**Hand-over note: courier customer visit**

The customer runs urgent parcels between depots and clinics. They want a four-rotor electric delivery drone that a depot hand can load and a remote pilot can fly. Volume is 150 a year.

What they need:

- **Load:** 1.36 kg rated payload. Boxes are 280 to 380 mm long, up to 170 mm wide and 90 mm high, plus the odd awkward shape. Loading is by hand, without tools.
- **Attachments:** their other gear bolts to four M4 on a 40 x 60 mm rectangle under the centre of gravity. The cargo gear must come off without tools.
- **Class:** 800 mm between diagonally opposite motors. Take-off mass 8 kg at most.
- **Flight:** 18 minutes of hover with full payload, landing with a tenth of the charge left. Full thrust at nominal battery voltage at least 1.7 times the loaded weight.
- **Transport:** a van rack bay 850 x 850 mm and 320 mm high. Ready to fly without tools.
- **View:** a steadied camera that looks from 20 degrees above the horizon to straight down and 80 degrees to each side, level in 30 degrees of bank. The pilot also wants a fixed forward view.
- **Landing:** loaded touchdowns at 0.5 m/s. One foot may take the whole weight.
- **Weather:** showers, and air up to 30 °C.
- **Ground crew:** battery changed without tools. They must be able to cut motor power at the aircraft before touching a propeller, but a fault in that switch must never stop the motors in flight.

Price matters: this is a middle-priced product, not a showpiece.

We build it in our own small machining and sheet-metal shop. We can't work carbon fibre, and there is money only for small, simple tools.

## Design

**Weight, thrust and rotor size**

I first budget 5.14 kg for the aircraft with its battery. Summed in aluminium, the pieces come nearer 5.6 kg, so with 1.36 kg of payload I size everything for 7 kg, or 69 N. Each rotor then hovers at 17.2 N.

The 800 mm diagonal puts the motors 566 mm apart in a square. An 18-inch propeller, 457 mm across, leaves 109 mm between discs. Its ideal hover power is 17.2 × √(17.2 / (2 × 1.2 × 0.164)) = 114 W a rotor. With propeller, motor and controller losses I estimate 810 W for the aircraft. A 15-inch propeller would need about 810 × 457 / 381 = 970 W. The battery, 22.2 V × 13 Ah = 289 Wh, would then last 16 minutes to its last tenth, which is too short.

The motors drive the propellers directly. At 300 rpm a volt they give 0.032 N m an ampere. Hover takes 0.39 N m against 0.55 rated. The 0.9 N m peak takes 28 A, within a 40 A controller. I buy wound stators and magnet rings and make the bases, bells and shafts here. Two 695 bearings carry each rotor and its 40 N of full thrust.

**Two straight booms and a spine**

An X frame is the obvious rival to an H. In the H, a rotor hangs 243 mm outside its clamp. On a 25 x 2 aluminium tube the stiffness is 3 × 69,000 × 9,630 / 243³ = 139 N/mm, and about 0.4 kg at the end rings near 94 Hz. An X arm rooted 100 mm from the centre is 300 mm long and rings near 68 Hz, right on the 67 Hz of hover. The H also leaves a long, straight body for a long battery.

Full speed is 6,200 rpm, or 103 Hz, so the H booms still meet the rotors somewhere in their range. I estimate their modes at 75 to 102 Hz. A 30 mm tube would lift the lowest only to about 101 Hz and would need a deeper spine. I keep 25 mm and hang a brass mass between two gel washers in each end cap, tuned to 95 Hz. That tuning needs a tap test.

The spine is an 80 x 30 x 2 box section. The battery is 1.28 kg, so I sink it through the roof: its centre lies 11.5 mm above the boom axes, and would lie 39.5 mm above them on the roof. The price is an open section that twists easily. The hood therefore becomes a stressed lid, clamped to the sides by four captive thumb screws. The aircraft must never fly with it loose, so before release each screw must get a contact in the stop button's loop that keeps the motors dead on the ground until it is home. A contact can't feel whether a screw is tight, so the crew must also try all four by hand before each flight; room for the contacts beside the cables has to be found.

**Getting into the rack**

A rigid propeller, even turned to 45 degrees, needs 2 × (283 + 162) = 890 mm, too much for the bay. Folding arms would put hinges into the booms, where I need stiffness. Folding blades solve it: each swings on a brass bush between two 7075 plates, and a greased O-ring holds it where it is left. At full speed a 25 g blade with its centre 102 mm out pulls 0.0253 × 0.102 × 649² = 1,090 N, which sets it straight. On the bush that is 1,090 / (6 × 5.1) = 36 MPa.

At 1,200 blades a year, moulding in glass-filled nylon pays, with one simple mould for each hand. The bore is drilled afterwards.

**Carrying the parcel**

A closed box for the largest parcel, in 1.2 mm aluminium, weighs 0.73 kg before it has a door or a hanger, and takes nothing longer or wider than itself. I use a flat tray with the parcel strapped underneath, and slots in its walls for cords. Its underside is 123.5 mm above the ground, so a 90 mm parcel and its strap clear the floor by 32 mm.

Two ribs on edge carry the tray's long walls from a milled shoe. The shoe slides into a hanger on four rubber buffers, which use the customer's M4 pattern. One ball lock pin holds it. Two catch posts hold the hanger if the rubber tears.

The legs are 5 mm spring steel, splayed 15 degrees. With all the weight on one foot, bending at the socket is 69 × sin 15° × 161 / 12.3 = 234 MPa, easy for spring wire: full-hard 301 yields at about 965.

**The camera**

A fixed camera steadied in software can't look both sideways and straight down, so I use three direct-drive axes that cross in the camera. Each motor gives 0.01 N m, 0.02 at the peak. Roll carries about 62 g. Even 10 mm out of balance that asks 0.006 N m, and tilt carries less. Pan carries about 89 g; allowing 15 mm of offset at 30 degrees of bank, it asks 0.0065 N m. The pilot's camera sits on a tab of the same damped plate. The nose also holds lamps and a range finder.

**Making it at 150 a year**

The volume suits milled and turned 6061, laser-cut and bent 5052, and printed nylon for the hollow nose and tail. Sheet parts get clinched nuts and posts, since 1 to 2 mm sheet holds too little thread. Bores that must run true are cut in one chucking.

**Wires and the stop**

The speed controllers lie inside the boom ends, on sleeves that lead their heat into the tube. Each motor plugs in through a window as it is set on. The leads keep 100 mm of coiled slack, so a controller can be drawn out of the tube's end. In the spine, cables run in clips beside the battery. On the power board, supplies of different voltage have plugs of different widths. The steadied camera's lead passes through the three motors' hollow shafts.

The stop button on the tail opens a small current loop and cuts the motor rail on the ground. From take-off to touchdown the flight controller holds a live rail on, whatever that loop does.

**Assembly and service**

Motors, sleeves and legs go onto the booms first, then the clamps. The spine is fitted out through its roof, both booms slide into its ends, and nose and tail follow. Motor and signal leads are plugged in through two hatches. Propellers are balanced on the bench and go on whole, by two screws. Battery, hood and carrier come last.

**Check against the brief**

- Payload: met in flight. The tray is sized for 35 N, or 2.6 g; full thrust gives 2.3 g. Even with all 35 N on one strap, each wall sees 17.5 × 88 / 36 = 43 MPa at a slot, and yields at 193.
- Parcels and M4 pattern: met in size; that the pattern lies under the centre of gravity is to be tested. The tray is 436 x 190 mm, with straps at 114 mm to each side.
- Tool-free loading and battery change: met, with hook-and-loop straps, thumb screws and a plug pulled by hand.
- Cargo gear off without tools: missed. The carrier comes off by one pin, but the hanger stays on the M4 pattern until six screws are undone with a key. Before release it needs a fixing that opens by hand.
- Diagonal: met, 800 mm. Take-off mass: met, about 7 kg without cables, which leaves 1 kg for them.
- Hover: 810 W × 0.3 h = 243 Wh leaves 16 per cent, but the power is an estimate without the cables' weight. Not shown: the wired aircraft must be measured at no more than 0.9 × 289 / 0.3 = 867 W, or get a larger battery.
- Thrust: met by calculation, 4 × 33 / 69 = 1.9; the 33 N at 22.2 V and the wired weight are to be tested.
- Rack: met with the stop button where it is now, about 717 x 760 mm with blades folded, 282 mm high. Ready to fly without tools: met, the blades unfold by hand.
- Camera: each range is met by itself, 25 degrees up to 90 down, 90 to each side, 35 of roll. Together they are missed: looking to the low side in 30 degrees of bank, the camera must tilt up almost 30 degrees to see the horizon, and it has 25. To look from 20 degrees above it to straight down on either side, the tilt must before release reach about 20 + 30 = 50 degrees up and 90 + 30 = 120 down, and the camera must hang lower: the nose's edge, 40 mm to its side and 47 mm above it, now stands arctan (47 / 40) = 50 degrees up and would hide about half the picture. How much lower, and whether the camera then clears its arms, has to be worked out. Forward view: met, the pilot's lens stands level with the nose's tip.
- Weight on one foot: the leg holds it standing still; its joints are to be tested. The 0.5 m/s touchdown is to be tested.
- Showers, 30 °C and the stop circuit: to be tested.
- Cutting motor power at the aircraft: missed while rotors turn, because the stop button is too near a rear disc to be reached safely.
- Price: not costed; parts, moulds and labour must be priced at 150 a year before release.

One weak spot I can't accept: the stop button is less than 40 mm in plan from a rear disc, so it is for stopped rotors only. Before release it must move onto a stalk that ends behind the rear discs; how that folds by hand for the rack has to be worked out. Others stay open. Full thrust draws over 112 A, which the battery plug bears for a minute, so the flight controller must bring it down to the plug's 90 A within that time. The blade's bore is its most stressed place, so each propeller is spun in a cage at 7,400 rpm before it goes on, which gives (7,400 / 6,200)² = 1.4 times its greatest pull. That doesn't show its life, which needs a fatigue test, warm and damp. Both cameras share one video encoder, so one failure takes both views: the customer must be asked whether the pilot's camera needs its own. The parcel can't be released in the air.

The model doesn't yet have the changes I require before release: its hanger is still held by six screws, its hood screws still have no contacts, its camera still has the old height and tilt range, and its stop button still sits on the tail without a stalk.

design.py (build123d, millimetres) builds the pieces and their assembly, and ends with product, the parts list, where each made piece names the folder of its shop programs. Its other words: bodies: what moves as one, the first standing still; joins: how the copies of a body hold; joints: a tree, each at 0 in the pose drawn; after: joints that move first; holds_by: the pair that keeps a setting, or hand, or load; stops: copies that meet at the end of a range; cables: drawn only; order: each copy with the way it comes from, and how far; show: about six seconds of the product at work; comes_out: pulls right out; in_place: wound, tied or threaded where it sits; carries: the load of its use; yearly: how many are made in a year; spec: the ratings, loads, sizes and flows of such a product; drives: what moves each axis; tools: tool points with their payload; balances: it walks, flies, swims or balances. Part 1 of 4:

FILE: design.py
"""Courier quadcopter of the 800 class: an H frame, four outrunners, a three-axis camera gimbal and a flat cargo carrier. The nose points to -y."""

import math

from build123d import *


# ---- Layout
ARM = 283  # motor axes from the middle, across; the same fore and aft
TUBE_Z = 198  # cross tube axis above the floor
FRONT_BLADE_ANGLE, REAR_BLADE_ANGLE = 28, 33
M2_CLEAR, M3_CLEAR, M4_CLEAR = 2.4, 3.4, 4.5
M2_HEAD, M3_HEAD, M4_HEAD = 4.48, 6.72, 8.96  # ISO 10642 countersinks
M4_COUNTERBORE, M4_SUNK, LEAD_IN = 7.5, 4.2, 0.3
TAPPING_PILOT, TAPPING_CLEAR, TAPPING_HEAD = 1.7, 2.6, 4.6  # for 2.2 thread-forming screws
POST_D, INSERT_D, INSERT_L = 4.2, 4, 4  # holes for clinched M3 posts and nuts, and for heat-set M3 inserts
SHEET_NUT = (3, POST_D, 6.3, 1.5)  # clinched M3 nut: thread, hole, diameter, height

# ---- Cross tube, and what sits in its ends. Along x from the motor axis, outboard is +
TUBE_D, TUBE_WALL, TUBE_L = 25, 2, 622
TUBE_BORE = TUBE_D - 2 * TUBE_WALL
END_BORE, END_DEPTH, END_LEAD_IN = 21.5, 85, 0.5  # each end is reamed for its sleeve and cap
BOLT_X, BOLT_HOLE = 8, 4.2  # two M4 bolts through bracket, tube and sleeve
LEAD_X, LEAD_PITCH, LEAD_SLOT, LEAD_SLEEVE_WALL, LEAD_SLEEVE_L = -14.5, 3.5, (10, 3), 0.3, 9  # way of the phase leads
MR30, MR30_MOUTH, MR30_GAP, PLUG_WINDOW = (13.6, 5.3, 5.5, 9.5), 7.5, 0.5, (14.4, 6)  # the motor plugs into its controller through a window in the tube; plug sizes as for the XT30
PLUG_TOP = MR30_MOUTH + MR30_GAP + MR30[3]
GROMMET_X, GROMMET_HOLE, GROMMET_BORE, GROMMET_D, GROMMET_LIP = 17, 12, 8, 16, 2  # the bare hole passes an XT30 plug; the slit grommet then goes round the leads
SLEEVE_D, SLEEVE_BORE, SLEEVE_END, SLEEVE_RING, SLEEVE_TIP, SLEEVE_FLAT = END_BORE - 0.1, 14, 12.5, -11, -55, -5.5
ESC_L, ESC_W, ESC_H, PAD_T = 40, 17, 7, 0.5  # speed controller on its thermal pad, against the sleeve's ring
ESC_X, ESC_Z = SLEEVE_RING - ESC_L / 2, SLEEVE_FLAT + PAD_T
CAP_T, CAP_R = 5.5, 4.5
CAP_SPIGOT, CAP_FIT, CAP_BORE, CAP_FLOOR, CAP_RELIEF = 15, END_BORE - 0.3, 16, 2.5, (12, 1)
SEAL_BORE, SEAL_CORD, GROOVE_D, GROOVE_W, GROOVE_Z = 19, 1.5, 19.1, 2, -2.5  # O-ring 19 x 1.5, squeezed by a fifth; its friction holds the cap
MASS_D, MASS_PIN, MASS_COLLAR, GEL_T = 15, 5, (6.5, 0.5), 2  # the booms ring at 75 to 102 Hz, within the rotors' range: 20 g on two gel washers in each cap, tuned to 95 Hz, damp them to a third

# ---- Motor mount, leg bracket and leg
MOUNT_D, MOUNT_FLANGE, MOUNT_BOSS, MOUNT_TOP, MOUNT_LOW = 46, 5, 41, 21, 8.5  # heights above the tube axis
MOUNT_RECESS, MOUNT_RECESS_DEPTH, MOUNT_COUNTERBORE = 10, 3.5, 6
MOTOR_PCD = 25
BRACKET_TOP, BRACKET_LOW, BRACKET_IN, BRACKET_OUT = -8, -20, -14, 29
BRACKET_W, GUSSET_W = 22, 12
GUSSET_X, GUSSET_R, GUSSET_IN, GUSSET_OUT = 14, 3.5, 6.5, 3.7  # its root, and its end to each side of the leg
LEG_D, LEG_SPLAY, LEG_X, LEG_MOUTH = 5, 15, 26.2, 21  # the leg's axis leaves the bracket's underside at LEG_X
LEG_SOCKET, LEG_PLAY, LEG_PIN, LEG_PIN_AT = 20, 0.03, 2, 13
FOOT_L, FOOT_BORE, FOOT_DEPTH, TENON_D, BARB_D, BARB_L = 9, 2.8, 6, 3, 3.4, 3  # the foot is stretched over a barb
LEG_L = round(LEG_SOCKET - LEG_MOUTH + (TUBE_Z + BRACKET_LOW - LEG_D / 2) / math.cos(math.radians(LEG_SPLAY)) + LEG_D / 2 - FOOT_L, 1)

# ---- Outrunner, heights above its mounting face
BASE_D, BASE_T, BASE_FLUTES, FLUTE_D = 36, 5.5, 8, 3
SHOULDER_D, HUB_D, HUB_TOP, LIP_D = 21.6, 19.96, 15.5, 11
BEARING_BORE, BEARING_D, BEARING_W, BEARING_INNER, BEARING_OUTER, SPACER_D, SPACER_L = 5, 13, 4, 7.6, 8.1, 12.9, 6.5  # 695
SEAT_D, JOURNAL_D, INNER_SPACER = 12.99, 4.99, (7, 5.1)  # outer rings lie between the base's lip and the mount; the end screw clamps the inner ones
SEAT_DEPTH = 2 * BEARING_W + SPACER_L
STATOR_D, STATOR_BORE, STATOR_Z, STATOR_H, YOKE_D, SLOTS, COIL = 60, 20, 8, 7, 39, 24, 1.7
BELL_D, RING_Z, RING_TOP, BELL_TOP, PROP_SEAT_D, PROP_SEAT = 66, 6, 19, 20, 18, 21
RING_BORE, POLES, AIR_GAP, BELL_UNDER, BELL_HUB_Z, BELL_NOSE = 64, 28, 0.3, 17.3, 16, 7
WINDOWS, WINDOW_IN, WINDOW_OUT, SPOKE_W, WINDOW_R = 6, 13, 29, 5, 3
SHAFT_PRESS, SHAFT_HEAD, SHAFT_HEAD_T, SHAFT_START, SHAFT_THREAD, SHAFT_DRILLED = 5.015, 6.9, 1, 0.2, 6, 8.5
PILOT_D, PILOT_FIT, PILOT_TOP, PROP_SCREW_X = 4, 3.96, 27.5, 6  # propeller seat: 4 pilot, two M3 12 apart
WASHER_D, WASHER_BORE, WASHER_T = 7.4, 3.2, 1  # under the end screw, which carries thrust and no drive torque

# ---- Folding propeller, 18 inch. Each blade swings on a bush, and its own pull, 1,090 N at full speed, sets it straight
PIVOT_X, HUB_W, HUB_T, HUB_CAP_T, BUSH_L = 19, 20, 4.5, 3.5, 6.3
ROOT_D, BUSH_D, BUSH_BORE, ROOT_BORE, ROOT_PLAY, KEY_HOLE = 19, 6, 4.1, 6.2, 0.2, 7  # the hub screws go in through the cap's key holes
FRICTION_BORE, FRICTION_CORD, RECESS_D, RECESS_DEPTH = 6, 1.5, 10, 1  # O-ring 6 x 1.5 under the root, greased and squeezed by a fifth: it presses the root against the cap
ROOT_T = BUSH_L - ROOT_PLAY
SHANK_W, SHANK_T, SHANK_POWER, ROOT_R = 18.6, 6, 4, 3  # the shank leaves the eye at its full width and thickness, as a round-edged bar that still folds between the hub's plates
BLADE_ROWS = [(0, SHANK_W, SHANK_W / 2, 0, SHANK_T, 0, 1), (7, 20, 9.1, 0, SHANK_T, 0, 1), (14, 21, 8.9, 0, SHANK_T, 0, 1), (21, 22.5, 9.2, 2, 5.7, -0.3, 0.8), (28, 25, 10, 7, 5.3, -0.8, 0.4),
              (48, 37, 14, 12, 3.7, -1.2, 0), (70, 44, 16, 10.5, 3.2, -1.4, 0), (95, 42, 15, 7.5, 2.9, -0.5, 0), (118, 39, 14, 6, 2.6, 0.2, 0), (148, 35, 13, 6, 2.4, 0.1, 0),
              (172, 31, 11, 6, 2.2, -0.1, 0), (186, 27, 9, 6, 2, -0.8, 0), (198, 21, 6, 6, 1.8, -5, 0), (209.5, 11, 0, 6, 1.6, -10.3, 0)]
CAMBER = 0.055  # of the chord
FOLD_BACK, FOLD_AHEAD = 132, 145  # until the blade meets the hub
BLADE_EDGE = 0.7  # rounded edges that the melt still fills

# ---- Spine and centre clamps, heights from the tube axis
SPINE_W, SPINE_H, SPINE_WALL, SPINE_R = 80, 30, 2, 5
FLOOR = SPINE_WALL - SPINE_H / 2
CLAMP_Y, CLAMP_GAP, CLAMP_POCKET, CLAMP_SCREW = 24, 0.4, 28, (34, 18)
TONGUE_X, TONGUE_Y, TONGUE_LOW, TONGUE_RELIEF, SIDE_SCREW = 37.8, 36, -10, 3, (30, 5.2)
DOWEL_X, DOWEL_D, DOWEL_L, DOWEL_SEAT, DOWEL_HOLE = 32, 3, 6, 2.97, 3.1
SPINE_L = 2 * (ARM - CLAMP_Y)
BAY_W, BAY_L, OPENING_R = 68, 262, 6
DRAIN_X, DRAIN_Y = 33.2, (-240, -108, 140, 240)  # at both ends of each bay
HATCH_Y, HATCH, HATCH_T, HATCH_R, HATCH_SCREW = 202, (70, 100), 1.2, 5, (30, 45)
HATCH_OPENINGS = [(66, 78), (54, 88)]  # one across the other, over the screws and the plugs
PAYLOAD_FACE = (40, 60)  # four M4 under the centre of gravity

# ---- Hood and mesh, heights from the tube axis
HOOD_TOP, HOOD_T, HOOD_R = 84, 1, 1.5
HOOD_L, HOOD_LOW = 300, -4
MESH_LOW, MESH_FLANGE, MESH_R = 16.2, 11, 1
MESH_PITCH, MESH_AF, MESH_COLUMNS, MESH_ROWS, MESH_TOP_ROW = 8.5, 7.4, 9, 8, 73.5
RAIL_ENDS, RAIL_H, RAIL_T, RAIL_R, RAIL_Z, RAIL_PLAY, POST_PLAY = (-149, 172), 14, 2.5, 2, 6, 0.25, 0.4
HOOD_W = SPINE_W + 2 * (RAIL_T + RAIL_PLAY + HOOD_T)
HINGE_Y, HINGE_D, HINGE_L, HINGE_HOLE, HOOD_POST, CHEEK_HALF, CHEEK_R, CHEEK_ROOT = 164, 4, 2.5, 4.2, 4, 10, 8, 3  # the hood swings up on two shoulder screws
LATCH_Y, LATCH_POST, LATCH_HOLE, LATCH_BODY, LATCH_KNOB, LATCH_TRAVEL = 140, 7.1, 8, (11, 4), (13, 7), 4.5  # a captive M4 thumb screw under each corner of the mesh clamps the hood to its rail
HOOD_SEAL, HOOD_SEAL_T, HOOD_SEAL_Y, SEAL_WIPE = (70, 35, 2), 1.5, -134, 0.2  # the front mesh presses it by a fifth, and it closes round the battery's plug
CHEEK_END, CHEEK_TOP = HINGE_Y + CHEEK_HALF, RAIL_Z + CHEEK_HALF
HINGE_ARM = (HINGE_Y - HOOD_L / 2, HOOD_TOP - RAIL_Z)
HOOD_OPEN = round(math.degrees(math.atan2(*HINGE_ARM) + math.acos((SPINE_H / 2 + HATCH_T - RAIL_Z) / math.hypot(*HINGE_ARM))), 1)  # past its balance, until it lies on the rear hatch

# ---- Battery and avionics, all
PACK_W, PACK_L, PACK_H, PACK_Y = 64, 256, 36, 16
CRADLE_L, CRADLE_T, CRADLE_SCREWS, PACK_PLAY = 66, 5.5, [(-18, -12), (18, -12), (0, -30)], 2  # play at each end of a soft pack
END_STOP = (44, 3, 18)  # it stays 8 mm under the roof, and leaves a lane 16 wide on each side for the motors' plugs
LEDGE_L, LEDGE_H, LEDGE_PLAY, LEDGE_LEAD = 4, 8.5, 0.4, 0.8  # its slot, with play above and below, catches the power board's edge when the battery's plug is pushed or pulled
STRAP_W, STRAP_T, STRAP_Y, TUNNEL_H, CUSHION_T = 20, 1.2, -48, 1.5, 1
LANE_X, CLIP_Y, CLIP_L, CLIP_WINDOW, CLIP_WALL, CLIP_Z = 35.5, (-89, 16, 121), 8, (3.4, 17.2), 0.8, -0.8  # cables run in clips between the pack and the spine's walls
BOARD_T, POWER_BOARD, POWER_MIDDLE, POWER_HOLES, POWER_HOLE_D, POWER_POST = 1.6, (64, 122, 3), 23, (27.5, 19), 3.2, 6  # its origin lies between its four screws
XT90, XT30 = (21, 10.4, 20, 22), (10.2, 5.2, 16, 8)  # width, height, socket length, plug length
XT90_PINS, XT30_PINS = (10.9, 4.7), (5, 14.1, 1.9)  # pitch and hole; pitch, distance from the mouth and hole
INLET_Y, INLET_HOLE = 69.5, (14, 25, 4.5)  # the battery's plug stands upright, 20 mm above the spine's roof
FRONT_OUTLET_Y, REAR_OUTLET, PORT_AT = -42, (8, 32), (28, 7)  # mouths of the board's sockets
PLUG_GRIP = 0.04  # how much a plug is wider than its socket
GH_TONGUE, GH_SOCKET, GH_GRIP, GH_PITCH = (6.3, 3, 3), (8.3, 4.3, 4.2), 2.5, 1.25  # JST GH, four ways; each further way adds a pitch
DATA_WAYS, RADIO_WAYS, NOSE_WAYS, PILOT_WAYS = 4, 5, 6, 7  # 22.2 V, 12 V and 5 V each have their own plug, which is too wide for a higher voltage's socket and for any data port
DAMPER_D, DAMPER_H, DAMPER_NECK, DAMPER_HEAD, DAMPER_HEAD_T, DAMPER_SEAT, PLATE_T = 10, 7, 5, 7.4, 1.8, 8.4, 1.5
DAMPER_WALL = 0.7
PILOT_PLATE, PILOT_DAMPERS, AUTOPILOT, AUTOPILOT_PORT_Z = (50, 72), (13, 30), (44, 46, 14), 8.5
PILOT_PORT_X = (9.5, GROMMET_X)

# ---- Nose and tail, along y from the middle, heights from the tube axis
COLLAR_Y = ARM + CLAMP_Y
NOSE_ROWS = [(322, 80, 30, 5), (336, 79.6, 29.4, 7.5), (352, 79, 28.6, 10), (372, 78, 28, 11)]  # y, width, height, corner
TAIL_ROWS = [(322, 80, 30, 5), (336, 78.4, 29.4, 6.5), (350, 74, 28, 8), (362, 68, 26, 9)]
END_WALL = 2
KEEL_W, KEEL_TOP, KEEL_R, KEEL_Y = 41, 18, 3, 375
FINDER_W, FINDER_H, LAMP_X, LAMP_D, LAMP_RECESS = 30, 19, 27.5, 10, 13
PLINTH_W, PLINTH_L, PLINTH_R, PLINTH_LOW, APRON_W, APRON_H = 49, 44, 5, -18, 28, 5
NOSE_BOARD, NOSE_BOARD_Y, NOSE_SCREW_X, NOSE_PORT_X, STACK, HEADER_Z = (68, 20, 5), 358, 18.5, 28, 5, 5.5
GIMBAL_BOARD, GIMBAL_PORT_Z, HEADER_PITCH, HEADER_PIN = (44, 18), -4, 2.54, 0.6
MICRO_PLUG, MICRO_GRIP, MICRO_PITCH, MICRO_SOCKET, VIDEO_PORT = (7, 1.6, 1.5), 1.5, 3.5, (18, 8.6, 3), (14, -6)  # one plug for each gimbal lead; end on it is 3.4 across, and passes a hollow shaft beside three leads
GILL_W, GILL_X, GILL_TOP, GILL_Y = 2, 28, -6, (-350, -345, -340, -335, -330)  # air comes to the lamps and the range finder through the nose's lower corners
SPREADER, ENCODER_Z, GAP_PAD_T, GAP_PAD_SQUEEZE = (28, 7.5, 3), 5, 2, 0.4  # on the video encoder
BRIDGE_T, BRIDGE_Y, BRIDGE_FOOT, BRIDGE_SLOT, BRIDGE_PLAY = 2, -18, (2 * CLAMP_POCKET - 0.4, 11), 6, 0.8  # it leads the encoder's 2 W into the front clamp: 13 K/W, 57 C in still air at 30 C
RADIO, RADIO_X, RADIO_SCREW_Z, JACK_X, SMA_D, SMA_L, SWITCH_X, SWITCH_D, SWITCH_L = (36, 32, 14), -12, 4, 10, 6.35, 6, 21, 16, 30
RADIO_SINK, SINK_BASE, SINK_FIN, SINK_SCREW_Y, ANTENNA_KNEE, ANTENNA_L = (30, 26, 15), 3, 1.2, 8, 17, 58  # the fins stand out under the tail, in the rotors' wash

# ---- Satellite receiver on its mast, heights above the nose
MAST_FOOT_D, MAST_FOOT_T, MAST_D, MAST_WALL = 37, 4.5, 5, 0.8  # a square tube, which keeps the compass on its heading
MAST_SPIGOT, MAST_SPIGOT_L, MAST_PCD, MAST_SUNK, MAST_L, MAST_LOW, MAST_PLAY = 9, 4, 24, 2.5, 30, -3, 0.05
MAST_HEAD_Z, MAST_COLLAR, MAST_COLLAR_T, MAST_NECK, PUCK_Z, PUCK_D, PUCK_H = 20, 16, 3, 12, 31, 37, 17
PUCK_SOCKET, PUCK_SOCKET_L, PUCK_FLAT, LINER_BORE, LINER_L, LINER_Z = 8, 5, 3, 2.7, 40, -5

# ---- Gimbal; its three axes meet in the camera
GIMBAL_Y, CAMERA_Z = -335, 136
GIMBAL_DAMPERS, PILOT_TAB_W, PILOT_TAB_LOW = (19, 16), 20, 11.5
GIMBAL_PLATE_Z = TUBE_Z + PLINTH_LOW - DAMPER_H - PLATE_T
SERVO_D, SERVO_L, SERVO_PCD, SERVO_SHAFT, SERVO_BORE, SERVO_THREAD, SERVO_RECESS = 19, 9, 14, 6, 5, 3.5, (10.4, 1.6)  # one motor for all three axes
NECK_W, ARM_T, ARM_EYE, ARM_HOLE, STATOR_HOLE = 13, 3, 21, 7, 8
LEG_T, NECK_FLARE, NECK_R, ARM_CORNER_R = 5, 30, 6, 4  # the arms are ARM_T thick on a rotor and LEG_T elsewhere: they ring from 220 Hz, above rotors and blades
PAN_GROMMET, FRONT_GROMMET = 7, 6  # holes of the plate's two grommets
PAN_Z = GIMBAL_PLATE_Z - SERVO_L - CAMERA_Z
ROLL_Y, DUCT_D, PAN_DUCT_Z, ROLL_DUCT_Y, GROOVE = 25, SERVO_BORE, 20.5, 19, (3, 2)  # the leads pass a hole in each arm, and a groove in the roll arm's side
TILT_X = 15.7
ROLL_ARM_OUT = TILT_X + LEG_T
LEAD_D, LEAD_R, LEAD_BUSH_PLAY, LEAD_BUSH_R = 1, 3.8, 0.1, 0.8  # gimbal leads, their bends and their bushes
CAMERA_LEFT, CAMERA_RIGHT, CAMERA_H, CAMERA_R = -21.5, 15.2, 23, 2.5
CAMERA_DEPTH, CAMERA_WALL, ROOM_R, LID_X, LID_SCREW_X = 24, 1.5, 4, -17, -13.5
PAN_RANGE, ROLL_RANGE, TILT_UP, TILT_DOWN = 92, 37, 27, 92  # to the stops; the controller keeps 2 degrees short of each
PAN_STOP_R, PAN_STOP_L, ROLL_STOP_L, TILT_STOP_R, TILT_STOP_OUT = 15, 12, 18, 12, 2.5  # two posts meet the pan arm's neck; a dowel each stops roll and tilt
CAMERA_END_D = 25  # the lid's corners are cut to a cone, which passes under the pan arm at full roll and any tilt
LENS_X, LENS_D, LENS_L, LENS_GLASS, LENS_THREAD = -4.5, 16, 4, 10, 8
MODULE, MODULE_BACK, MODULE_SCREW_X = (11, 19, 19), 9, 3  # screwed to the case's back wall, with heat sink paste
LOCK_RING_T, LOCK_COLLAR, LOCK_COLLAR_L, FOCUS_GAP, LENS_SHANK = 1, 10, 2.3, 0.5, 9  # the lens turns to focus, and its ring locks it against the module
PILOT_CAMERA, PILOT_CAMERA_R, PILOT_CAMERA_Z = (25, 14, 16), 5, 167
PILOT_LENSES = [(-3.7, -0.3, 11), (5.6, 1.3, 5)]  # x, z, diameter
PILOT_SCREWS, PILOT_LEAD_Z, PILOT_LEAD_HOLE = [(-6, -3.5), (6, -3.5)], -2.5, 5

# ---- Carrier and its hanger
TRAY_W, TRAY_H, TRAY_Z, TRAY_T, DECK_W, DECK_T, DECK_R = 436, 25, 123.5, 1.2, 400, 1.2, 16
TRAY_L, DECK_L, TRAY_RELIEF, GRIP_L = 190, 174, 1.5, 116  # the deck leaves the walls' slots open from above
PARCEL_STRAP_X = 114
SLOT_W, SLOT_DEPTH, SLOT_FIRST, SLOT_PITCH, SLOT_COUNT, NOTCH_W, NOTCH_DEPTH = 3, 11.5, 25.75, 11.75, 17, 41, 4.5
POST_X, POST_Y = (43.4, 184.4), 42
TRAY_WINDOW, TRAY_WINDOW_X, TRAY_WINDOW_R = (56, 66), (0, 81, 147), 8
DECK_SIDE_WINDOW, DECK_WINDOW, DECK_WINDOW_Y = (56, 50), (56, 36), 57
HANGER_W, HANGER_Z, HANGER_H = 54, 150, 18
HANGER_L, HANGER_FLANGE, HANGER_BOX, HANGER_WALL, HANGER_ROOF, HANGER_R = 75, 4.5, 49.5, 4, 2, 4
SHOE_PLAY, SHOE_WALL, SHOE_FLOOR, STUD_AT, LOCK_D, LOCK_HOLE, LOCK_Z = 0.15, 3, 2.5, (12, 10), 6, 6.1, 156.5
LOCK_L, GUIDE_D, GUIDE_L, GUIDE_SEAT, GUIDE_PRESS, GUIDE_SPIGOT = 80, 10, 30, 8, 8.03, 3.8  # the guide holds the pin's handle 19 mm clear of the hanger's flange
SHOE_R, SHOE_LEAD, POCKET_R = 5, 0.8, 4.5
SHOE_LEG, SHOE_LEG_PLAY = 4, 0.5  # the shoe's sides reach down through the deck
RIB_H, RIB_T, RIB_Z, RIB_TAB, RIB_SCREW_Y, RIB_NUT, RIB_NUT_PITCH = 18, 1.5, 135, 17, 11, 11, 8  # two ribs carry the tray's long walls on the shoe: 100 MPa in a touchdown at 0.5 m/s, 90 when lifted by one end
BUFFER_D, BUFFER_PLATE, BUFFER_NUT_D, BUFFER_THREAD = 15, 1.5, 6.2, 4
CATCHES, CATCH_L, CATCH_HOLE, CATCH_WASHER = [(0, -12), (0, 12)], 20, 7, (9, 3.2, 0.8)  # washers 1 mm under the hanger's roof catch it if the buffers tear
BUFFER_H = TUBE_Z - SPINE_H / 2 - HANGER_Z - HANGER_H
DECK_TOP = TRAY_Z + TRAY_H + DECK_T
SOCKET_W, SOCKET_L, SOCKET_DEPTH = HANGER_W - 2 * HANGER_WALL, HANGER_BOX - 2 * HANGER_WALL, HANGER_H - HANGER_ROOF
SHOE, SHOE_H = (SOCKET_W - 2 * SHOE_PLAY, SOCKET_L - 2 * SHOE_PLAY), HANGER_Z + SOCKET_DEPTH - DECK_TOP
SHOE_LOW, RIB_X = RIB_Z - RIB_H / 2 - DECK_TOP, SHOE[0] / 2 + RIB_T

LOW = (Align.CENTER, Align.CENTER, Align.MIN)
CUT = Mode.SUBTRACT
MIDDLE = [(0, 0)]


# ======== Features that many pieces share


def corners(x, y, y0=0):
    return [(sx * x, y0 + sy * y) for sx, sy in ((1, 1), (-1, 1), (-1, -1), (1, -1))]


def circle_of(d, count, start=45):
    return [(d / 2 * math.cos(a), d / 2 * math.sin(a)) for a in (math.radians(start + 360 * k / count) for k in range(count))]


def along_z(d, z0, z1, at=MIDDLE, mode=Mode.ADD):
    """Round bosses or holes at places (x, y)."""
    with Locations(*[(x, y, z0) for x, y in at]):
        Cylinder(d / 2, z1 - z0, align=LOW, mode=mode)


def along_x(d, x0, x1, at=MIDDLE, mode=Mode.ADD):
    """Round bosses or holes at places (y, z)."""
    with Locations(*[Location((x0, y, z), (0, 90, 0)) for y, z in at]):
        Cylinder(d / 2, x1 - x0, align=LOW, mode=mode)


def along_y(d, y0, y1, at=MIDDLE, mode=Mode.ADD):
    """Round bosses or holes at places (x, z)."""
    with Locations(*[Location((x, y0, z), (-90, 0, 0)) for x, z in at]):
        Cylinder(d / 2, y1 - y0, align=LOW, mode=mode)


def block(x0, x1, y0, y1, z0, z1, mode=Mode.ADD):
    with Locations(((x0 + x1) / 2, (y0 + y1) / 2, (z0 + z1) / 2)):
        Box(abs(x1 - x0), abs(y1 - y0), abs(z1 - z0), mode=mode)


def rounded(w, h, r, plane=Plane.XY, at=MIDDLE):
    with BuildSketch(plane) as sketch:
        with Locations(*at):
            RectangleRounded(w, h, r)
    return sketch.sketch


def outline(points, plane=Plane.XY):
    """A sketch through corners (u, v) or (u, v, radius)."""
    if sum(a[0] * b[1] - b[0] * a[1] for a, b in zip(points, points[1:] + points[:1])) < 0:
        points = points[::-1]
    with BuildSketch(plane) as sketch:
        Polygon(*[p[:2] for p in points], align=None)
        for u, v, r in [p for p in points if len(p) == 3 and p[2]]:
            fillet(sketch.vertices().sort_by_distance((u, v, 0))[0], r)
    return sketch.sketch


def turn(profile, axis=Axis.Z):
    """Revolves corners (radius, place along the axis)."""
    revolve(outline(profile if axis == Axis.Z else [(p[1], p[0], *p[2:]) for p in profile], Plane.XZ), axis)


def slot(length, width, plane=Plane.XY, at=MIDDLE):
    """Round-ended, along y."""
    with BuildSketch(plane) as sketch:
        with Locations(*at):
            SlotOverall(length, width, rotation=90)
    return sketch.sketch


def across_y(y):
    """The sketch plane (x, z) at y; it is extruded toward -y."""
    return Plane.XZ.offset(-y)


def lead_in(mouth, way, d):
    """The chamfer at the mouth of a hole that goes in against that way."""
    countersink([Plane(mouth, z_dir=way)], d, d + 2 * LEAD_IN, 2 * LEAD_IN)


def countersink(places, d, head, depth):
    """Countersunk holes that go in along -z of each place."""
    with Locations(*places):
        CounterSinkHole(d / 2, head / 2, depth, 90)


# ======== Standard parts


def hex_socket(af, top, depth):
    with BuildSketch(Plane.XY.offset(top)) as sketch:
        RegularPolygon(af / 2, 6, major_radius=False)
    extrude(sketch.sketch, -depth, mode=CUT)


def shank(d, length):
    return [(0, -length), (0.38 * d, -length), (d / 2, 0.12 * d - length)]


def make_cap_screw(d, length):
    head, key = {2: (3.8, 1.5), 3: (5.5, 2.5), 4: (7, 3)}[d]
    with BuildPart() as screw:
        turn([*shank(d, length), (d / 2, 0), (head / 2, 0), (head / 2, 0.9 * d), (0.45 * head, d), (0, d)])
        hex_socket(key, d, 0.55 * d)
    return screw.part


def make_button_screw(d, length):
    head, high, key = {3: (5.7, 1.65, 2), 4: (7.6, 2.2, 2.5)}[d]
    with BuildPart() as screw:
        turn([*shank(d, length), (d / 2, 0), (head / 2, 0), (head / 2, 0.15 * high), (0.43 * head, 0.55 * high), (0.25 * head, high), (0, high)])
        hex_socket(key, high, 0.6 * high)
    return screw.part


def make_low_screw():
    with BuildPart() as screw:
        turn([*shank(3, 5), (1.5, 0), (3, 0), (3, 0.4), (2.4, 0.8), (0, 0.8)])
        hex_socket(1.5, 0.8, 1.6)
    return screw.part


def make_countersunk_screw(d, length):
    head, key = {2: (M2_HEAD, 1.3), 3: (M3_HEAD, 2), 4: (M4_HEAD, 2.5)}[d]
    with BuildPart() as screw:
        turn([*shank(d, length), (d / 2, (d - head) / 2), (head / 2, 0), (0, 0)])
        hex_socket(key, 0, 0.44 * d)
    return screw.part


def make_tapping_screw(length):
    with BuildPart() as screw:
        turn([(0, -length), (0.2, -length), (1.1, 1.76 - length), (1.1, 0), (2.1, 0), (2.1, 1.06), (1.4, 1.83), (0, 1.83)])
        block(-1.1, 1.1, -0.25, 0.25, 0.85, 2, CUT)
        block(-0.25, 0.25, -1.1, 1.1, 0.85, 2, CUT)
    return screw.part


def make_ring(d, bore, length):
    with BuildPart() as ring:
        along_z(d, 0, length)
        along_z(bore, 0, length, mode=CUT)
    return ring.part


def make_nut(af, d, high):
    with BuildPart() as nut:
        with BuildSketch():
            RegularPolygon(af / 2, 6, major_radius=False)
            Circle(d / 2, mode=CUT)
        extrude(amount=high)
    return nut.part


def make_lock_nut():
    with BuildPart() as nut:
        add(make_nut(5.5, 3, 2.4))
        turn([(1.5, 2.4), (2.6, 2.4), (2.2, 4), (1.5, 4)])
    return nut.part


def make_clinch_nut(d, hole, outside, high):
    with BuildPart() as nut:
        turn([(d / 2, -0.9), (hole / 2, -0.9), (hole / 2, 0), (outside / 2, 0), (outside / 2, high), (d / 2, high)])
    return nut.part


def make_shoulder_screw():
    """M3; its shoulder seats on z = 0."""
    with BuildPart() as screw:
        turn([*shank(3, HOOD_POST), (1.5, 0), (HINGE_D / 2, 0), (HINGE_D / 2, HINGE_L), (3.5, HINGE_L), (3.5, HINGE_L + 2.7), (3.2, HINGE_L + 3), (0, HINGE_L + 3)])
        hex_socket(2, HINGE_L + 3, 1.5)
    return screw.part


LATCH_REACH = LATCH_BODY[1] + HOOD_T + LATCH_TRAVEL


def make_latch_body():
    """Retainer of a captive screw, clinched into the sheet under z = 0."""
    with BuildPart() as body:
        along_z(LATCH_BODY[0], 0, LATCH_BODY[1])
        along_z(LATCH_HOLE, -HOOD_T, 0)
        along_z(4.1, -HOOD_T, LATCH_BODY[1], mode=CUT)
    return body.part


def make_latch_screw():
    """M4 with a knurled knob; the spring that lifts it lies inside."""
    d, high = LATCH_KNOB
    with BuildPart() as screw:
        turn([*shank(4, LATCH_REACH), (2, 0), (d / 2, 0), (d / 2, high, 1), (0, high)])
    return screw.part


def make_blanking_plug():
    """Its barb opens behind the wall under z = 0."""
    r = M3_CLEAR / 2
    with BuildPart() as plug:
        turn([(0, -SPINE_WALL - 2), (r - 0.5, -SPINE_WALL - 2), (r + 0.4, -SPINE_WALL), (r, -SPINE_WALL), (r, 0), (3, 0), (3, 1, 0.6), (0, 1)])
    return plug.part


def make_lead_bush():
    """It lines the hole on a gimbal rotor, where the leads twist and bend."""
    r = (ARM_HOLE - LEAD_BUSH_PLAY) / 2
    with BuildPart() as bush:
        turn([(SERVO_BORE / 2, 0, LEAD_BUSH_R), (r, 0), (r, -ARM_T), (SERVO_BORE / 2, -ARM_T)])
    return bush.part


def make_insert():
    with BuildPart() as insert:
        along_z(INSERT_D, -INSERT_L, 0)
        along_z(3, -INSERT_L, 0, mode=CUT)
    return insert.part


def make_pin(d, length):
    with BuildPart() as pin:
        along_z(d, 0, length)
        chamfer(pin.edges().filter_by(GeomType.CIRCLE), 0.3)
    return pin.part


def make_o_ring(bore, cord):
    with BuildPart() as ring:
        Torus((bore + cord) / 2, cord / 2)
    return ring.part


def make_heat_sink(w, length, high, base, count):
    """Stands on z = 0; its fins run along y."""
    pitch = (w - SINK_FIN) / (count - 1)
    with BuildPart() as sink:
        Box(w, length, high, align=LOW)
        with Locations((0, 0, base)), GridLocations(pitch, 0, count - 1, 1):
            Box(pitch - SINK_FIN, length, high, align=LOW, mode=CUT)
    return sink.part


def make_spring_pin():
    with BuildPart() as pin:
        along_y(LEG_PIN, -GUSSET_W / 2, GUSSET_W / 2)
        along_y(LEG_PIN - 0.8, -GUSSET_W / 2, GUSSET_W / 2, mode=CUT)
        block(0, LEG_PIN, -GUSSET_W, GUSSET_W, -0.12, 0.12, CUT)
    return pin.part


def make_damper():
    """A hollow silicone ball with a barbed neck at each end; it stands between z = 0 and DAMPER_H."""
    end = [(1.2, -PLATE_T - DAMPER_HEAD_T), (DAMPER_NECK / 2, -PLATE_T - DAMPER_HEAD_T), (DAMPER_HEAD / 2, -PLATE_T - 0.6), (DAMPER_HEAD / 2, -PLATE_T), (DAMPER_NECK / 2, -PLATE_T), (DAMPER_NECK / 2, 0), (DAMPER_HEAD / 2, 0)]
    ball = lambda t: [(0, t), (DAMPER_HEAD / 2 - 0.7 * t, t), (DAMPER_D / 2 + 0.2 - 1.1 * t, DAMPER_H / 2, 4 - t), (DAMPER_HEAD / 2 - 0.7 * t, DAMPER_H - t), (0, DAMPER_H - t)]
    with BuildPart() as damper:
        turn([*end, ball(0)[2], *[(r, DAMPER_H - z) for r, z in end[::-1]]])
        revolve(outline(ball(DAMPER_WALL), Plane.XZ), Axis.Z, mode=CUT)
    return damper.part


def make_grommet():
    """As it sits in the tube's wall, on the +y side."""
    with BuildPart() as grommet:
        along_x(TUBE_D, -GROMMET_D, GROMMET_D, [(GROMMET_LIP, 0)])
        along_x(TUBE_BORE, -GROMMET_D, GROMMET_D, [(-GROMMET_LIP, 0)], CUT)
        along_y(GROMMET_D, 0, TUBE_D, mode=Mode.INTERSECT)
        with BuildPart(mode=CUT):
            along_x(TUBE_D, -GROMMET_D, GROMMET_D)
            along_x(TUBE_BORE, -GROMMET_D, GROMMET_D, mode=CUT)
            along_y(GROMMET_HOLE, 0, TUBE_D, mode=CUT)
        along_y(GROMMET_BORE, 0, TUBE_D, mode=CUT)
    return grommet.part


def make_plate_grommet(hole):
    """Sits in a plate that lies on z = 0."""
    r, lip = hole / 2, 1.5
    with BuildPart() as grommet:
        turn([(r - 1, -lip, 0.3), (r + lip, -lip, 0.6), (r + lip, 0), (r, 0), (r, PLATE_T), (r + lip, PLATE_T), (r + lip, PLATE_T + lip, 0.6), (r - 1, PLATE_T + lip, 0.3)])
    return grommet.part


def make_cable_clip():
    """Sticks to a wall at x = 0; its flap closes on the cables and grips them."""
    w, h = CLIP_WINDOW
    with BuildPart() as clip:
        block(-w - 2 * CLIP_WALL, 0, -CLIP_L / 2, CLIP_L / 2, -h / 2 - CLIP_WALL, h / 2 + CLIP_WALL)
        chamfer(clip.edges().filter_by(Axis.Y), CLIP_WALL / 2)
        block(-w - CLIP_WALL, -CLIP_WALL, -CLIP_L, CLIP_L, -h / 2, h / 2, CUT)
        block(-2 * w, -w, -CLIP_L, CLIP_L, h / 2 - CLIP_WALL, h / 2, CUT)
    return clip.part


def make_buffer_plate():
    """One of a rubber buffer's two bonded plates, with its tapped bush."""
    with BuildPart() as plate:
        along_z(BUFFER_D - 0.6, 0, BUFFER_PLATE)
        along_z(BUFFER_NUT_D, 0, BUFFER_THREAD + 1)
        along_z(4, 0, BUFFER_THREAD, mode=CUT)
    return plate.part


def make_buffer_rubber():
    with BuildPart() as rubber:
        along_z(BUFFER_D, BUFFER_PLATE, BUFFER_H - BUFFER_PLATE)
        for z in (0, BUFFER_H - BUFFER_THREAD - 1):
            along_z(BUFFER_NUT_D, z, z + BUFFER_THREAD + 1, mode=CUT)
    return rubber.part


def make_lock_pin():
    """Ball lock pin, 6 x 80, with a T handle; its button sinks the balls."""
    with BuildPart() as handle:
        with BuildSketch(Plane.XY.offset(2)):
            SlotOverall(32, 12)
        extrude(amount=13)
        fillet(handle.edges().group_by(Axis.Z)[0] + handle.edges().group_by(Axis.Z)[-1], 1.5)
    with BuildPart() as pin:
        turn([*shank(LOCK_D, LOCK_L + 7), (LOCK_D / 2, 0), (5, 0), (5, 3), (3, 3), (3, 18.5, 0.6), (0, 18.5)])
        add(handle.part)
        with Locations((2.4, 0, -LOCK_L - 1.1), (-2.4, 0, -LOCK_L - 1.1)):
            Sphere(1.1)
    return pin.part


# ======== Plugs and sockets: the mouth lies at z = 0, the plug comes from +z


def keyed_corners(w, h):
    return [(-w / 2, -h / 2), (w / 2 - h / 4, -h / 2), (w / 2, -h / 4), (w / 2, h / 4), (w / 2 - h / 4, h / 2), (-w / 2, h / 2)]


def keyed(w, h, plane=Plane.XY):
    return outline(keyed_corners(w, h), plane)


def make_power_socket(w, h, length, _):
    with BuildPart() as socket:
        block(-w / 2, w / 2, -h / 2, h / 2, -length, 0)
        extrude(keyed(w - 1.6, h - 1.6), -h, mode=CUT)
    return socket.part


def make_power_plug(w, h, _, length):
    with BuildPart() as plug:
        extrude(keyed(w, h), length)
        extrude(keyed(w - 1.6 + PLUG_GRIP, h - 1.6 + PLUG_GRIP), -h)
    return plug.part


def with_ways(size, ways):
    return size[0] + (ways - DATA_WAYS) * GH_PITCH, *size[1:]


def signal_port(plane, ways):
    w, h, length = with_ways(GH_TONGUE, ways)
    extrude(keyed(w, h, plane), -length, mode=CUT)


def make_signal_socket(ways):
    w, h, length = with_ways(GH_SOCKET, ways)
    with BuildPart() as socket:
        block(-w / 2, w / 2, -h / 2, h / 2, -length, 0)
        signal_port(Plane.XY, ways)
    return socket.part


def make_signal_plug(ways):
    w, h, length = with_ways(GH_TONGUE, ways)
    with BuildPart() as plug:
        block(-w / 2, w / 2, -h / 2, h / 2, 0, GH_GRIP)
        extrude(keyed(w + PLUG_GRIP, h + PLUG_GRIP), -length)
    return plug.part


def make_micro_plug():
    w, h, length = MICRO_PLUG
    with BuildPart() as plug:
        block(-w / 2, w / 2, -h / 2, h / 2, 0, MICRO_GRIP)
        extrude(keyed(w + PLUG_GRIP, h + PLUG_GRIP), -length)
    return plug.part


def make_phase_plug():
    """MR30. It is bedded in silicone in the motor mount, so that it finds its socket; the mount seats before the plug does."""
    w, h, _, length = MR30
    with BuildPart() as plug:
        extrude(keyed(w - 1.6 + PLUG_GRIP, h - 1.6 + PLUG_GRIP, Plane.XY.rotated((0, 0, 90))), -h)
        chamfer(plug.faces().sort_by(Axis.Z)[0].edges(), 0.5)
        extrude(slot(w, h), length)
    return plug.part


# ======== Booms: origin on the tube axis

BOLTS = [(-BOLT_X, 0), (BOLT_X, 0)]
LEADS = [(LEAD_X, 0)]
MOTOR_SCREWS = circle_of(MOTOR_PCD, 4)
LEG_WAY = Vector(math.sin(math.radians(LEG_SPLAY)), 0, -math.cos(math.radians(LEG_SPLAY)))
LEG_SIDE = Vector(-LEG_WAY.Z, 0, LEG_WAY.X)
LEG_ENTRY = Vector(LEG_X, 0, BRACKET_LOW) + LEG_WAY * LEG_MOUTH
LEG_TOP = LEG_ENTRY - LEG_WAY * LEG_SOCKET
LEG_PIN_PLACE = LEG_ENTRY - LEG_WAY * LEG_PIN_AT


def make_cross_tube():
    with BuildPart() as tube:
        with BuildSketch(Plane.YZ):
            Circle(TUBE_D / 2)
            Circle(TUBE_BORE / 2, mode=CUT)
        extrude(amount=TUBE_L / 2, both=True)
        for side in (-1, 1):
            along_z(BOLT_HOLE, -TUBE_D, TUBE_D, [(side * ARM + x, y) for x, y in BOLTS], CUT)
            along_x(END_BORE, *sorted((side * TUBE_L / 2, side * (TUBE_L / 2 - END_DEPTH))), mode=CUT)
            countersink([Plane((side * TUBE_L / 2, 0, 0), z_dir=(side, 0, 0))], END_BORE, END_BORE + 2 * END_LEAD_IN, 2 * END_LEAD_IN)
            extrude(slot(*PLUG_WINDOW, at=[(side * (ARM + LEAD_X), 0)]), TUBE_D, mode=CUT)
            along_z(DOWEL_HOLE, -TUBE_D, TUBE_D, [(side * DOWEL_X, 0)], CUT)
            along_y(GROMMET_HOLE, 0, TUBE_D, [(side * GROMMET_X, 0)], CUT)
        along_y(GROMMET_HOLE, -TUBE_D, TUBE_D, mode=CUT)
    return tube.part


SLEEVE_OUTSIDE = [(SLEEVE_D / 2 - 0.5, SLEEVE_END), (SLEEVE_D / 2, SLEEVE_END - 0.5), (SLEEVE_D / 2, SLEEVE_TIP + 0.5), (SLEEVE_D / 2 - 0.5, SLEEVE_TIP)]
SLEEVE_BOTTOM = SLEEVE_RING - 1


def make_tube_sleeve():
    """Backs the tube under the bolts; its tongue carries the speed controller and leads its heat into the tube. It slides in on heat sink paste."""
    with BuildPart() as sleeve:
        turn([(0, SLEEVE_END), *SLEEVE_OUTSIDE, (0, SLEEVE_TIP)], Axis.X)
        along_x(SLEEVE_BORE, SLEEVE_BOTTOM, SLEEVE_END, mode=CUT)
        block(SLEEVE_TIP, SLEEVE_RING, -TUBE_D, TUBE_D, SLEEVE_FLAT, TUBE_D, CUT)
        along_z(BOLT_HOLE, -TUBE_D, TUBE_D, BOLTS, CUT)
    return sleeve.part


def make_speed_controller():
    with BuildPart() as esc:
        extrude(rounded(ESC_W, ESC_H, 1, Plane.YZ, [(0, ESC_H / 2)]), ESC_L / 2, both=True)
        with GridLocations(0, 3.4, 1, 4), Locations((-4, 0, ESC_H)):
            Box(ESC_L - 14, 1.6, 3, mode=CUT)
        with Locations(Location((LEAD_X - ESC_X, 0, MR30_MOUTH - ESC_Z), (0, 0, 90))):
            add(make_power_socket(*MR30))
    return esc.part


def make_pad(length, w, thick=PAD_T):
    with BuildPart() as pad:
        Box(length, w, thick, align=LOW)
    return pad.part


CAP_PLUG = [(CAP_FIT / 2 - 0.8, -CAP_SPIGOT), (CAP_FIT / 2, 0.8 - CAP_SPIGOT), (CAP_FIT / 2, 0), (TUBE_D / 2, 0)]


def make_end_cap():
    with BuildPart() as cap:
        turn([(0, -CAP_SPIGOT), *CAP_PLUG, (TUBE_D / 2, CAP_T, CAP_R), (0, CAP_T)])
        along_z(CAP_BORE, -CAP_SPIGOT, CAP_FLOOR, mode=CUT)
        along_z(CAP_RELIEF[0], 0, CAP_FLOOR + CAP_RELIEF[1], mode=CUT)
        lead_in((0, 0, -CAP_SPIGOT), (0, 0, -1), CAP_BORE)
        with BuildSketch(Plane.XY.offset(GROOVE_Z)):
            Circle(TUBE_D / 2)
            Circle(GROOVE_D / 2, mode=CUT)
        extrude(amount=GROOVE_W / 2, both=True, mode=CUT)
    return cap.part


MASS_HALF = (CAP_SPIGOT + CAP_FLOOR) / 2

MASS_END = [(MASS_PIN / 2, MASS_HALF), (MASS_PIN / 2, MASS_HALF - GEL_T), (MASS_COLLAR[0] / 2, MASS_HALF - GEL_T), *[(d / 2, MASS_HALF - GEL_T - MASS_COLLAR[1]) for d in (MASS_COLLAR[0], MASS_D)]]
MASS_BACK = [(r, -z) for r, z in MASS_END[::-1]]


def make_tuned_mass():
    """It hangs by its pins in two gel washers, which lie between the cap's floor and the sleeve's end."""
    with BuildPart() as mass:
        turn([(0, MASS_HALF), *MASS_END, *MASS_BACK, (0, -MASS_HALF)])
    return mass.part


def make_lead_sleeve():
    """As it lies flattened in the slot."""
    with BuildPart() as sleeve:
        extrude(slot(*LEAD_SLOT), LEAD_SLEEVE_L)
        extrude(slot(*[size - 2 * LEAD_SLEEVE_WALL for size in LEAD_SLOT]), LEAD_SLEEVE_L, mode=CUT)
    return sleeve.part


MOUNT_UNDER = MOUNT_TOP - MOUNT_FLANGE
MOUNT_FRONT = [(MOUNT_D / 2 - 0.5, MOUNT_TOP), (MOUNT_D / 2, MOUNT_TOP - 0.5)]
MOUNT_BACK = [(MOUNT_D / 2, MOUNT_UNDER), (MOUNT_BOSS / 2, MOUNT_UNDER), (MOUNT_BOSS / 2, MOUNT_LOW)]


def make_motor_mount():
    with BuildPart() as mount:
        turn([(0, MOUNT_TOP), *MOUNT_FRONT, *MOUNT_BACK, (0, MOUNT_LOW)])
        along_x(TUBE_D, -MOUNT_D, MOUNT_D, mode=CUT)
        along_z(MOUNT_RECESS, MOUNT_TOP - MOUNT_RECESS_DEPTH, MOUNT_TOP, mode=CUT)
        along_z(M3_CLEAR, 0, MOUNT_TOP, MOTOR_SCREWS, CUT)
        along_z(MOUNT_COUNTERBORE, 0, MOUNT_UNDER, MOTOR_SCREWS, CUT)
        along_z(4, 0, MOUNT_TOP, BOLTS, CUT)
        extrude(slot(*PLUG_WINDOW, at=LEADS), PLUG_TOP, mode=CUT)
        extrude(slot(*LEAD_SLOT, at=LEADS), MOUNT_TOP, mode=CUT)
    return mount.part


def bracket_outline():
    """Seen from the front, anticlockwise."""
    inner, outer = LEG_ENTRY - LEG_SIDE * GUSSET_IN, LEG_ENTRY + LEG_SIDE * GUSSET_OUT
    knee = outer - LEG_WAY * ((outer.X - BRACKET_OUT) / LEG_WAY.X)
    return [(BRACKET_IN, BRACKET_TOP), (BRACKET_IN, BRACKET_LOW, 1), (GUSSET_X, BRACKET_LOW, GUSSET_R), (inner.X, inner.Z, 1), (outer.X, outer.Z), (knee.X, knee.Z, GUSSET_R), (BRACKET_OUT, BRACKET_TOP)]


def make_leg_bracket():
    with BuildPart() as bracket:
        extrude(outline(bracket_outline(), Plane.XZ), BRACKET_W / 2, both=True)
        for side in (-1, 1):
            block(0, 2 * BRACKET_OUT, side * GUSSET_W / 2, side * BRACKET_W, BRACKET_LOW, 3 * BRACKET_LOW, CUT)
        along_x(TUBE_D, 2 * BRACKET_IN, 2 * BRACKET_OUT, mode=CUT)
        along_z(M4_CLEAR, BRACKET_LOW - 1, 0, BOLTS, CUT)
        along_z(M4_COUNTERBORE, BRACKET_LOW - 1, BRACKET_LOW + M4_SUNK, BOLTS, CUT)
        with Locations(Plane(LEG_TOP, z_dir=LEG_WAY)):
            Cylinder(LEG_D / 2, LEG_SOCKET + 1, align=LOW, mode=CUT)
        lead_in(LEG_ENTRY, LEG_WAY, LEG_D)
        along_y(LEG_PIN, -BRACKET_W, BRACKET_W, [(LEG_PIN_PLACE.X, LEG_PIN_PLACE.Z)], CUT)
    return bracket.part


LEG_END = -LEG_L - FOOT_DEPTH
LEG_SHANK = [(LEG_D / 2 - 0.5, 0), ((LEG_D - LEG_PLAY) / 2, -0.5), ((LEG_D - LEG_PLAY) / 2, -LEG_SOCKET), (LEG_D / 2, -LEG_SOCKET - 1)]
LEG_BARB = [(TENON_D / 2 - 0.3, LEG_END), (BARB_D / 2, LEG_END + BARB_L / 2), (BARB_D / 2, LEG_END + BARB_L)]
LEG_TENON = [*LEG_BARB, (TENON_D / 2, LEG_END + BARB_L), (TENON_D / 2, -LEG_L), (LEG_D / 2, -LEG_L)]


def make_leg():
    """Hangs from z = 0, and bears 55 N across its foot."""
    with BuildPart() as leg:
        turn([(0, 0), *LEG_SHANK, *LEG_TENON[::-1], (0, LEG_END)])
        along_y(LEG_PIN, -LEG_D, LEG_D, [(0, LEG_PIN_AT - LEG_SOCKET)], CUT)
    return leg.part


def make_foot():
    with BuildPart() as foot:
        along_z(LEG_D, LEG_D / 2 - FOOT_L, 0)
        with Locations((0, 0, LEG_D / 2 - FOOT_L)):
            Sphere(LEG_D / 2)
        along_z(FOOT_BORE, -FOOT_DEPTH, 0, mode=CUT)
    return foot.part


CLAMP_THROUGH, CLAMP_TAPPED = corners(*CLAMP_SCREW)[::2], corners(*CLAMP_SCREW)[1::2]


def make_clamp_half():
    """The lower half; turned over about y it is the upper one. Its tongues carry the spine and the nose or tail. The hole in its floor drains a lower half, and takes the heat bridge's screw or a plug in an upper one."""
    with BuildPart() as half:
        extrude(rounded(SPINE_W, SPINE_H, SPINE_R, Plane.XZ), CLAMP_Y, both=True)
        block(-TONGUE_X, TONGUE_X, -TONGUE_Y, TONGUE_Y, TONGUE_LOW, 0)
        split(bisect_by=Plane.XY.offset(-CLAMP_GAP), keep=Keep.BOTTOM)
        along_z(TONGUE_RELIEF, TONGUE_LOW, 0, corners(TONGUE_X, CLAMP_Y + TONGUE_RELIEF / 2), CUT)
        block(-CLAMP_POCKET, CLAMP_POCKET, -TONGUE_Y, TONGUE_Y, FLOOR, 0, CUT)
        along_x(TUBE_D, -SPINE_W, SPINE_W, mode=CUT)
        along_z(M4_CLEAR, -SPINE_H, 0, CLAMP_THROUGH, CUT)
        along_z(M4_COUNTERBORE, -SPINE_H, M4_SUNK - SPINE_H / 2, CLAMP_THROUGH, CUT)
        along_z(4, -SPINE_H, 0, CLAMP_TAPPED, CUT)
        along_z(M3_CLEAR, -SPINE_H, 0, [(0, BRIDGE_Y)], CUT)
        along_z(DOWEL_SEAT, -SPINE_H, 0, [(DOWEL_X, 0)], CUT)
        lead_in((DOWEL_X, 0, -SPINE_H / 2), (0, 0, -1), DOWEL_SEAT)
        along_x(3, -SPINE_W, SPINE_W, [(side * SIDE_SCREW[0], -SIDE_SCREW[1]) for side in (-1, 1)], CUT)
    return half.part


# ======== Outrunner: origin on its mounting face

FLUTES = circle_of(BASE_D, BASE_FLUTES, 180 / BASE_FLUTES)
PROP_SCREWS = [(-PROP_SCREW_X, 0), (PROP_SCREW_X, 0)]
PIVOTS = [(PIVOT_X, 0), (-PIVOT_X, 0)]


BASE_OUTSIDE = [(HUB_D / 2 - 0.4, HUB_TOP), (HUB_D / 2, HUB_TOP - 0.4), (HUB_D / 2, STATOR_Z), (SHOULDER_D / 2, STATOR_Z), (SHOULDER_D / 2, BASE_T), (BASE_D / 2, BASE_T)]
BASE_SEAT = [(SEAT_D / 2 + LEAD_IN, 0), (SEAT_D / 2, LEAD_IN), (SEAT_D / 2, SEAT_DEPTH), (LIP_D / 2, SEAT_DEPTH)]


def make_motor_base():
    with BuildPart() as base:
        turn([*BASE_OUTSIDE, (BASE_D / 2, 0), *BASE_SEAT, (LIP_D / 2, HUB_TOP)])
        along_z(3, 0, BASE_T, MOTOR_SCREWS, CUT)
        extrude(slot(*LEAD_SLOT, at=LEADS), BASE_T, mode=CUT)
        along_z(FLUTE_D, 0, BASE_T, FLUTES, CUT)
    return base.part


def make_bearing_spacer():
    return make_ring(SPACER_D, LIP_D, SPACER_L)


def make_inner_spacer():
    """As long as the outer one, so that the end screw's force passes the balls by."""
    return make_ring(*INNER_SPACER, SPACER_L)


def make_stator_core():
    with BuildPart() as core:
        with BuildSketch(Plane.XY.offset(STATOR_Z)):
            Circle(YOKE_D / 2)
            with PolarLocations((YOKE_D + STATOR_D) / 4 - 0.5, SLOTS):
                Rectangle((STATOR_D - YOKE_D) / 2, 2.4)
            with PolarLocations(STATOR_D / 2 - 0.7, SLOTS):
                Rectangle(1.2, 6)
            Circle(STATOR_BORE / 2, mode=CUT)
        extrude(amount=STATOR_H)
    return core.part


def make_stator_windings():
    """A coil round each tooth, and the ring of their connections under the yoke."""
    with BuildPart() as coil:
        extrude(rounded(5, STATOR_H + 2 * COIL, 2, Plane.YZ.offset(YOKE_D / 2 + 0.5), [(0, STATOR_Z + STATOR_H / 2)]), (STATOR_D - YOKE_D) / 2 - 2)
        block(0, STATOR_D, -1.2, 1.2, STATOR_Z, STATOR_Z + STATOR_H, CUT)
    with BuildPart() as windings:
        along_z(YOKE_D + 3, STATOR_Z - 1, STATOR_Z)
        along_z(SHOULDER_D + 1, 0, STATOR_Z, mode=CUT)
        with PolarLocations(0, SLOTS):
            add(coil.part)
    return windings.part


def make_magnet_ring():
    thick = (RING_BORE - STATOR_D) / 2 - AIR_GAP
    with BuildPart() as ring:
        along_z(BELL_D, RING_Z, RING_TOP)
        along_z(RING_BORE, RING_Z, RING_TOP, mode=CUT)
        with Locations((0, 0, STATOR_Z + STATOR_H / 2)), PolarLocations((RING_BORE - thick) / 2 + 0.1, POLES):
            Box(thick + 0.2, 5.4, STATOR_H + 1)
    return ring.part


def bell_window():
    """One cooling window between two spokes, about +x, anticlockwise."""
    half = math.pi / WINDOWS
    side = lambda x: x * math.tan(half) - SPOKE_W / 2 / math.cos(half)
    knee = WINDOW_OUT - 3
    return [(WINDOW_IN, -side(WINDOW_IN), WINDOW_R), (knee, -side(knee), WINDOW_R), (WINDOW_OUT + 1, 0, 6 * WINDOW_R), (knee, side(knee), WINDOW_R), (WINDOW_IN, side(WINDOW_IN), WINDOW_R)]


BELL_SPIGOT, HEAD_SEAT_D, HEAD_SEAT = RING_BORE - 0.06, SHAFT_HEAD + 0.1, PROP_SEAT - SHAFT_HEAD_T - 0.1  # bonded into the ring; the shaft's head lies sunk
BELL_FRONT = [(PROP_SEAT_D / 2, PROP_SEAT), (PROP_SEAT_D / 2 + 1, BELL_TOP), (BELL_D / 2 - 0.5, BELL_TOP), (BELL_D / 2, BELL_TOP - 0.5)]
BELL_BACK = [(BELL_D / 2, RING_TOP), (BELL_SPIGOT / 2, RING_TOP), (BELL_SPIGOT / 2, BELL_UNDER + 0.3), (BELL_SPIGOT / 2 - 0.3, BELL_UNDER), (PROP_SEAT_D / 2 + 1.3, BELL_UNDER), (PROP_SEAT_D / 2, BELL_HUB_Z),
             (BELL_NOSE / 2, BELL_HUB_Z), (BELL_NOSE / 2, SEAT_DEPTH)]


def make_motor_bell():
    with BuildPart() as bell:
        turn([(BEARING_BORE / 2, PROP_SEAT), *BELL_FRONT, *BELL_BACK, (BEARING_BORE / 2, SEAT_DEPTH)])
        along_z(HEAD_SEAT_D, HEAD_SEAT, PROP_SEAT, mode=CUT)
        along_z(3, 0, PROP_SEAT, PROP_SCREWS, CUT)
        window = outline(bell_window())
        with BuildSketch():
            with PolarLocations(0, WINDOWS):
                add(window)
        extrude(amount=PROP_SEAT, mode=CUT)
    return bell.part


SHAFT_JOURNAL = [(JOURNAL_D / 2 - LEAD_IN, SHAFT_START), (JOURNAL_D / 2, SHAFT_START + LEAD_IN), (JOURNAL_D / 2, SEAT_DEPTH), (SHAFT_PRESS / 2, SEAT_DEPTH + 0.5), (SHAFT_PRESS / 2, HEAD_SEAT)]
SHAFT_PILOT = [(PILOT_FIT / 2 - 0.5, PILOT_TOP), (PILOT_FIT / 2, PILOT_TOP - 0.5), (PILOT_FIT / 2, HEAD_SEAT + SHAFT_HEAD_T), (SHAFT_HEAD / 2, HEAD_SEAT + SHAFT_HEAD_T)]


def make_motor_shaft():
    with BuildPart() as shaft:
        turn([(0, SHAFT_START), *SHAFT_JOURNAL, (SHAFT_HEAD / 2, HEAD_SEAT), *SHAFT_PILOT[::-1], (0, PILOT_TOP)])
        along_z(3, 0, SHAFT_START + SHAFT_THREAD, mode=CUT)
        along_z(2.5, 0, SHAFT_START + SHAFT_DRILLED, mode=CUT)
    return shaft.part


def make_end_washer():
    return make_ring(WASHER_D, WASHER_BORE, WASHER_T)


# ======== Propeller


def make_hub_plate():
    with BuildPart() as plate:
        with BuildSketch():
            SlotCenterToCenter(2 * PIVOT_X, HUB_W)
        extrude(amount=HUB_T)
        along_z(PILOT_D, 0, HUB_T, mode=CUT)
        lead_in((0, 0, 0), (0, 0, -1), PILOT_D)
        along_z(4, 0, HUB_T, PIVOTS, CUT)
        countersink([(x, y, HUB_T) for x, y in PROP_SCREWS], M3_CLEAR, M3_HEAD, HUB_T)
    return plate.part


def make_hub_cap():
    with BuildPart() as cap:
        with BuildSketch():
            SlotCenterToCenter(2 * PIVOT_X, HUB_W)
        extrude(amount=HUB_CAP_T)
        countersink([(x, y, HUB_CAP_T) for x, y in PIVOTS], M4_CLEAR, M4_HEAD, HUB_CAP_T)
        along_z(KEY_HOLE, 0, HUB_CAP_T, PROP_SCREWS, CUT)
    return cap.part


def make_blade_bush():
    """The bolt clamps the hub's plates on it, and not on the blade."""
    return make_ring(BUSH_D, BUSH_BORE, BUSH_L)
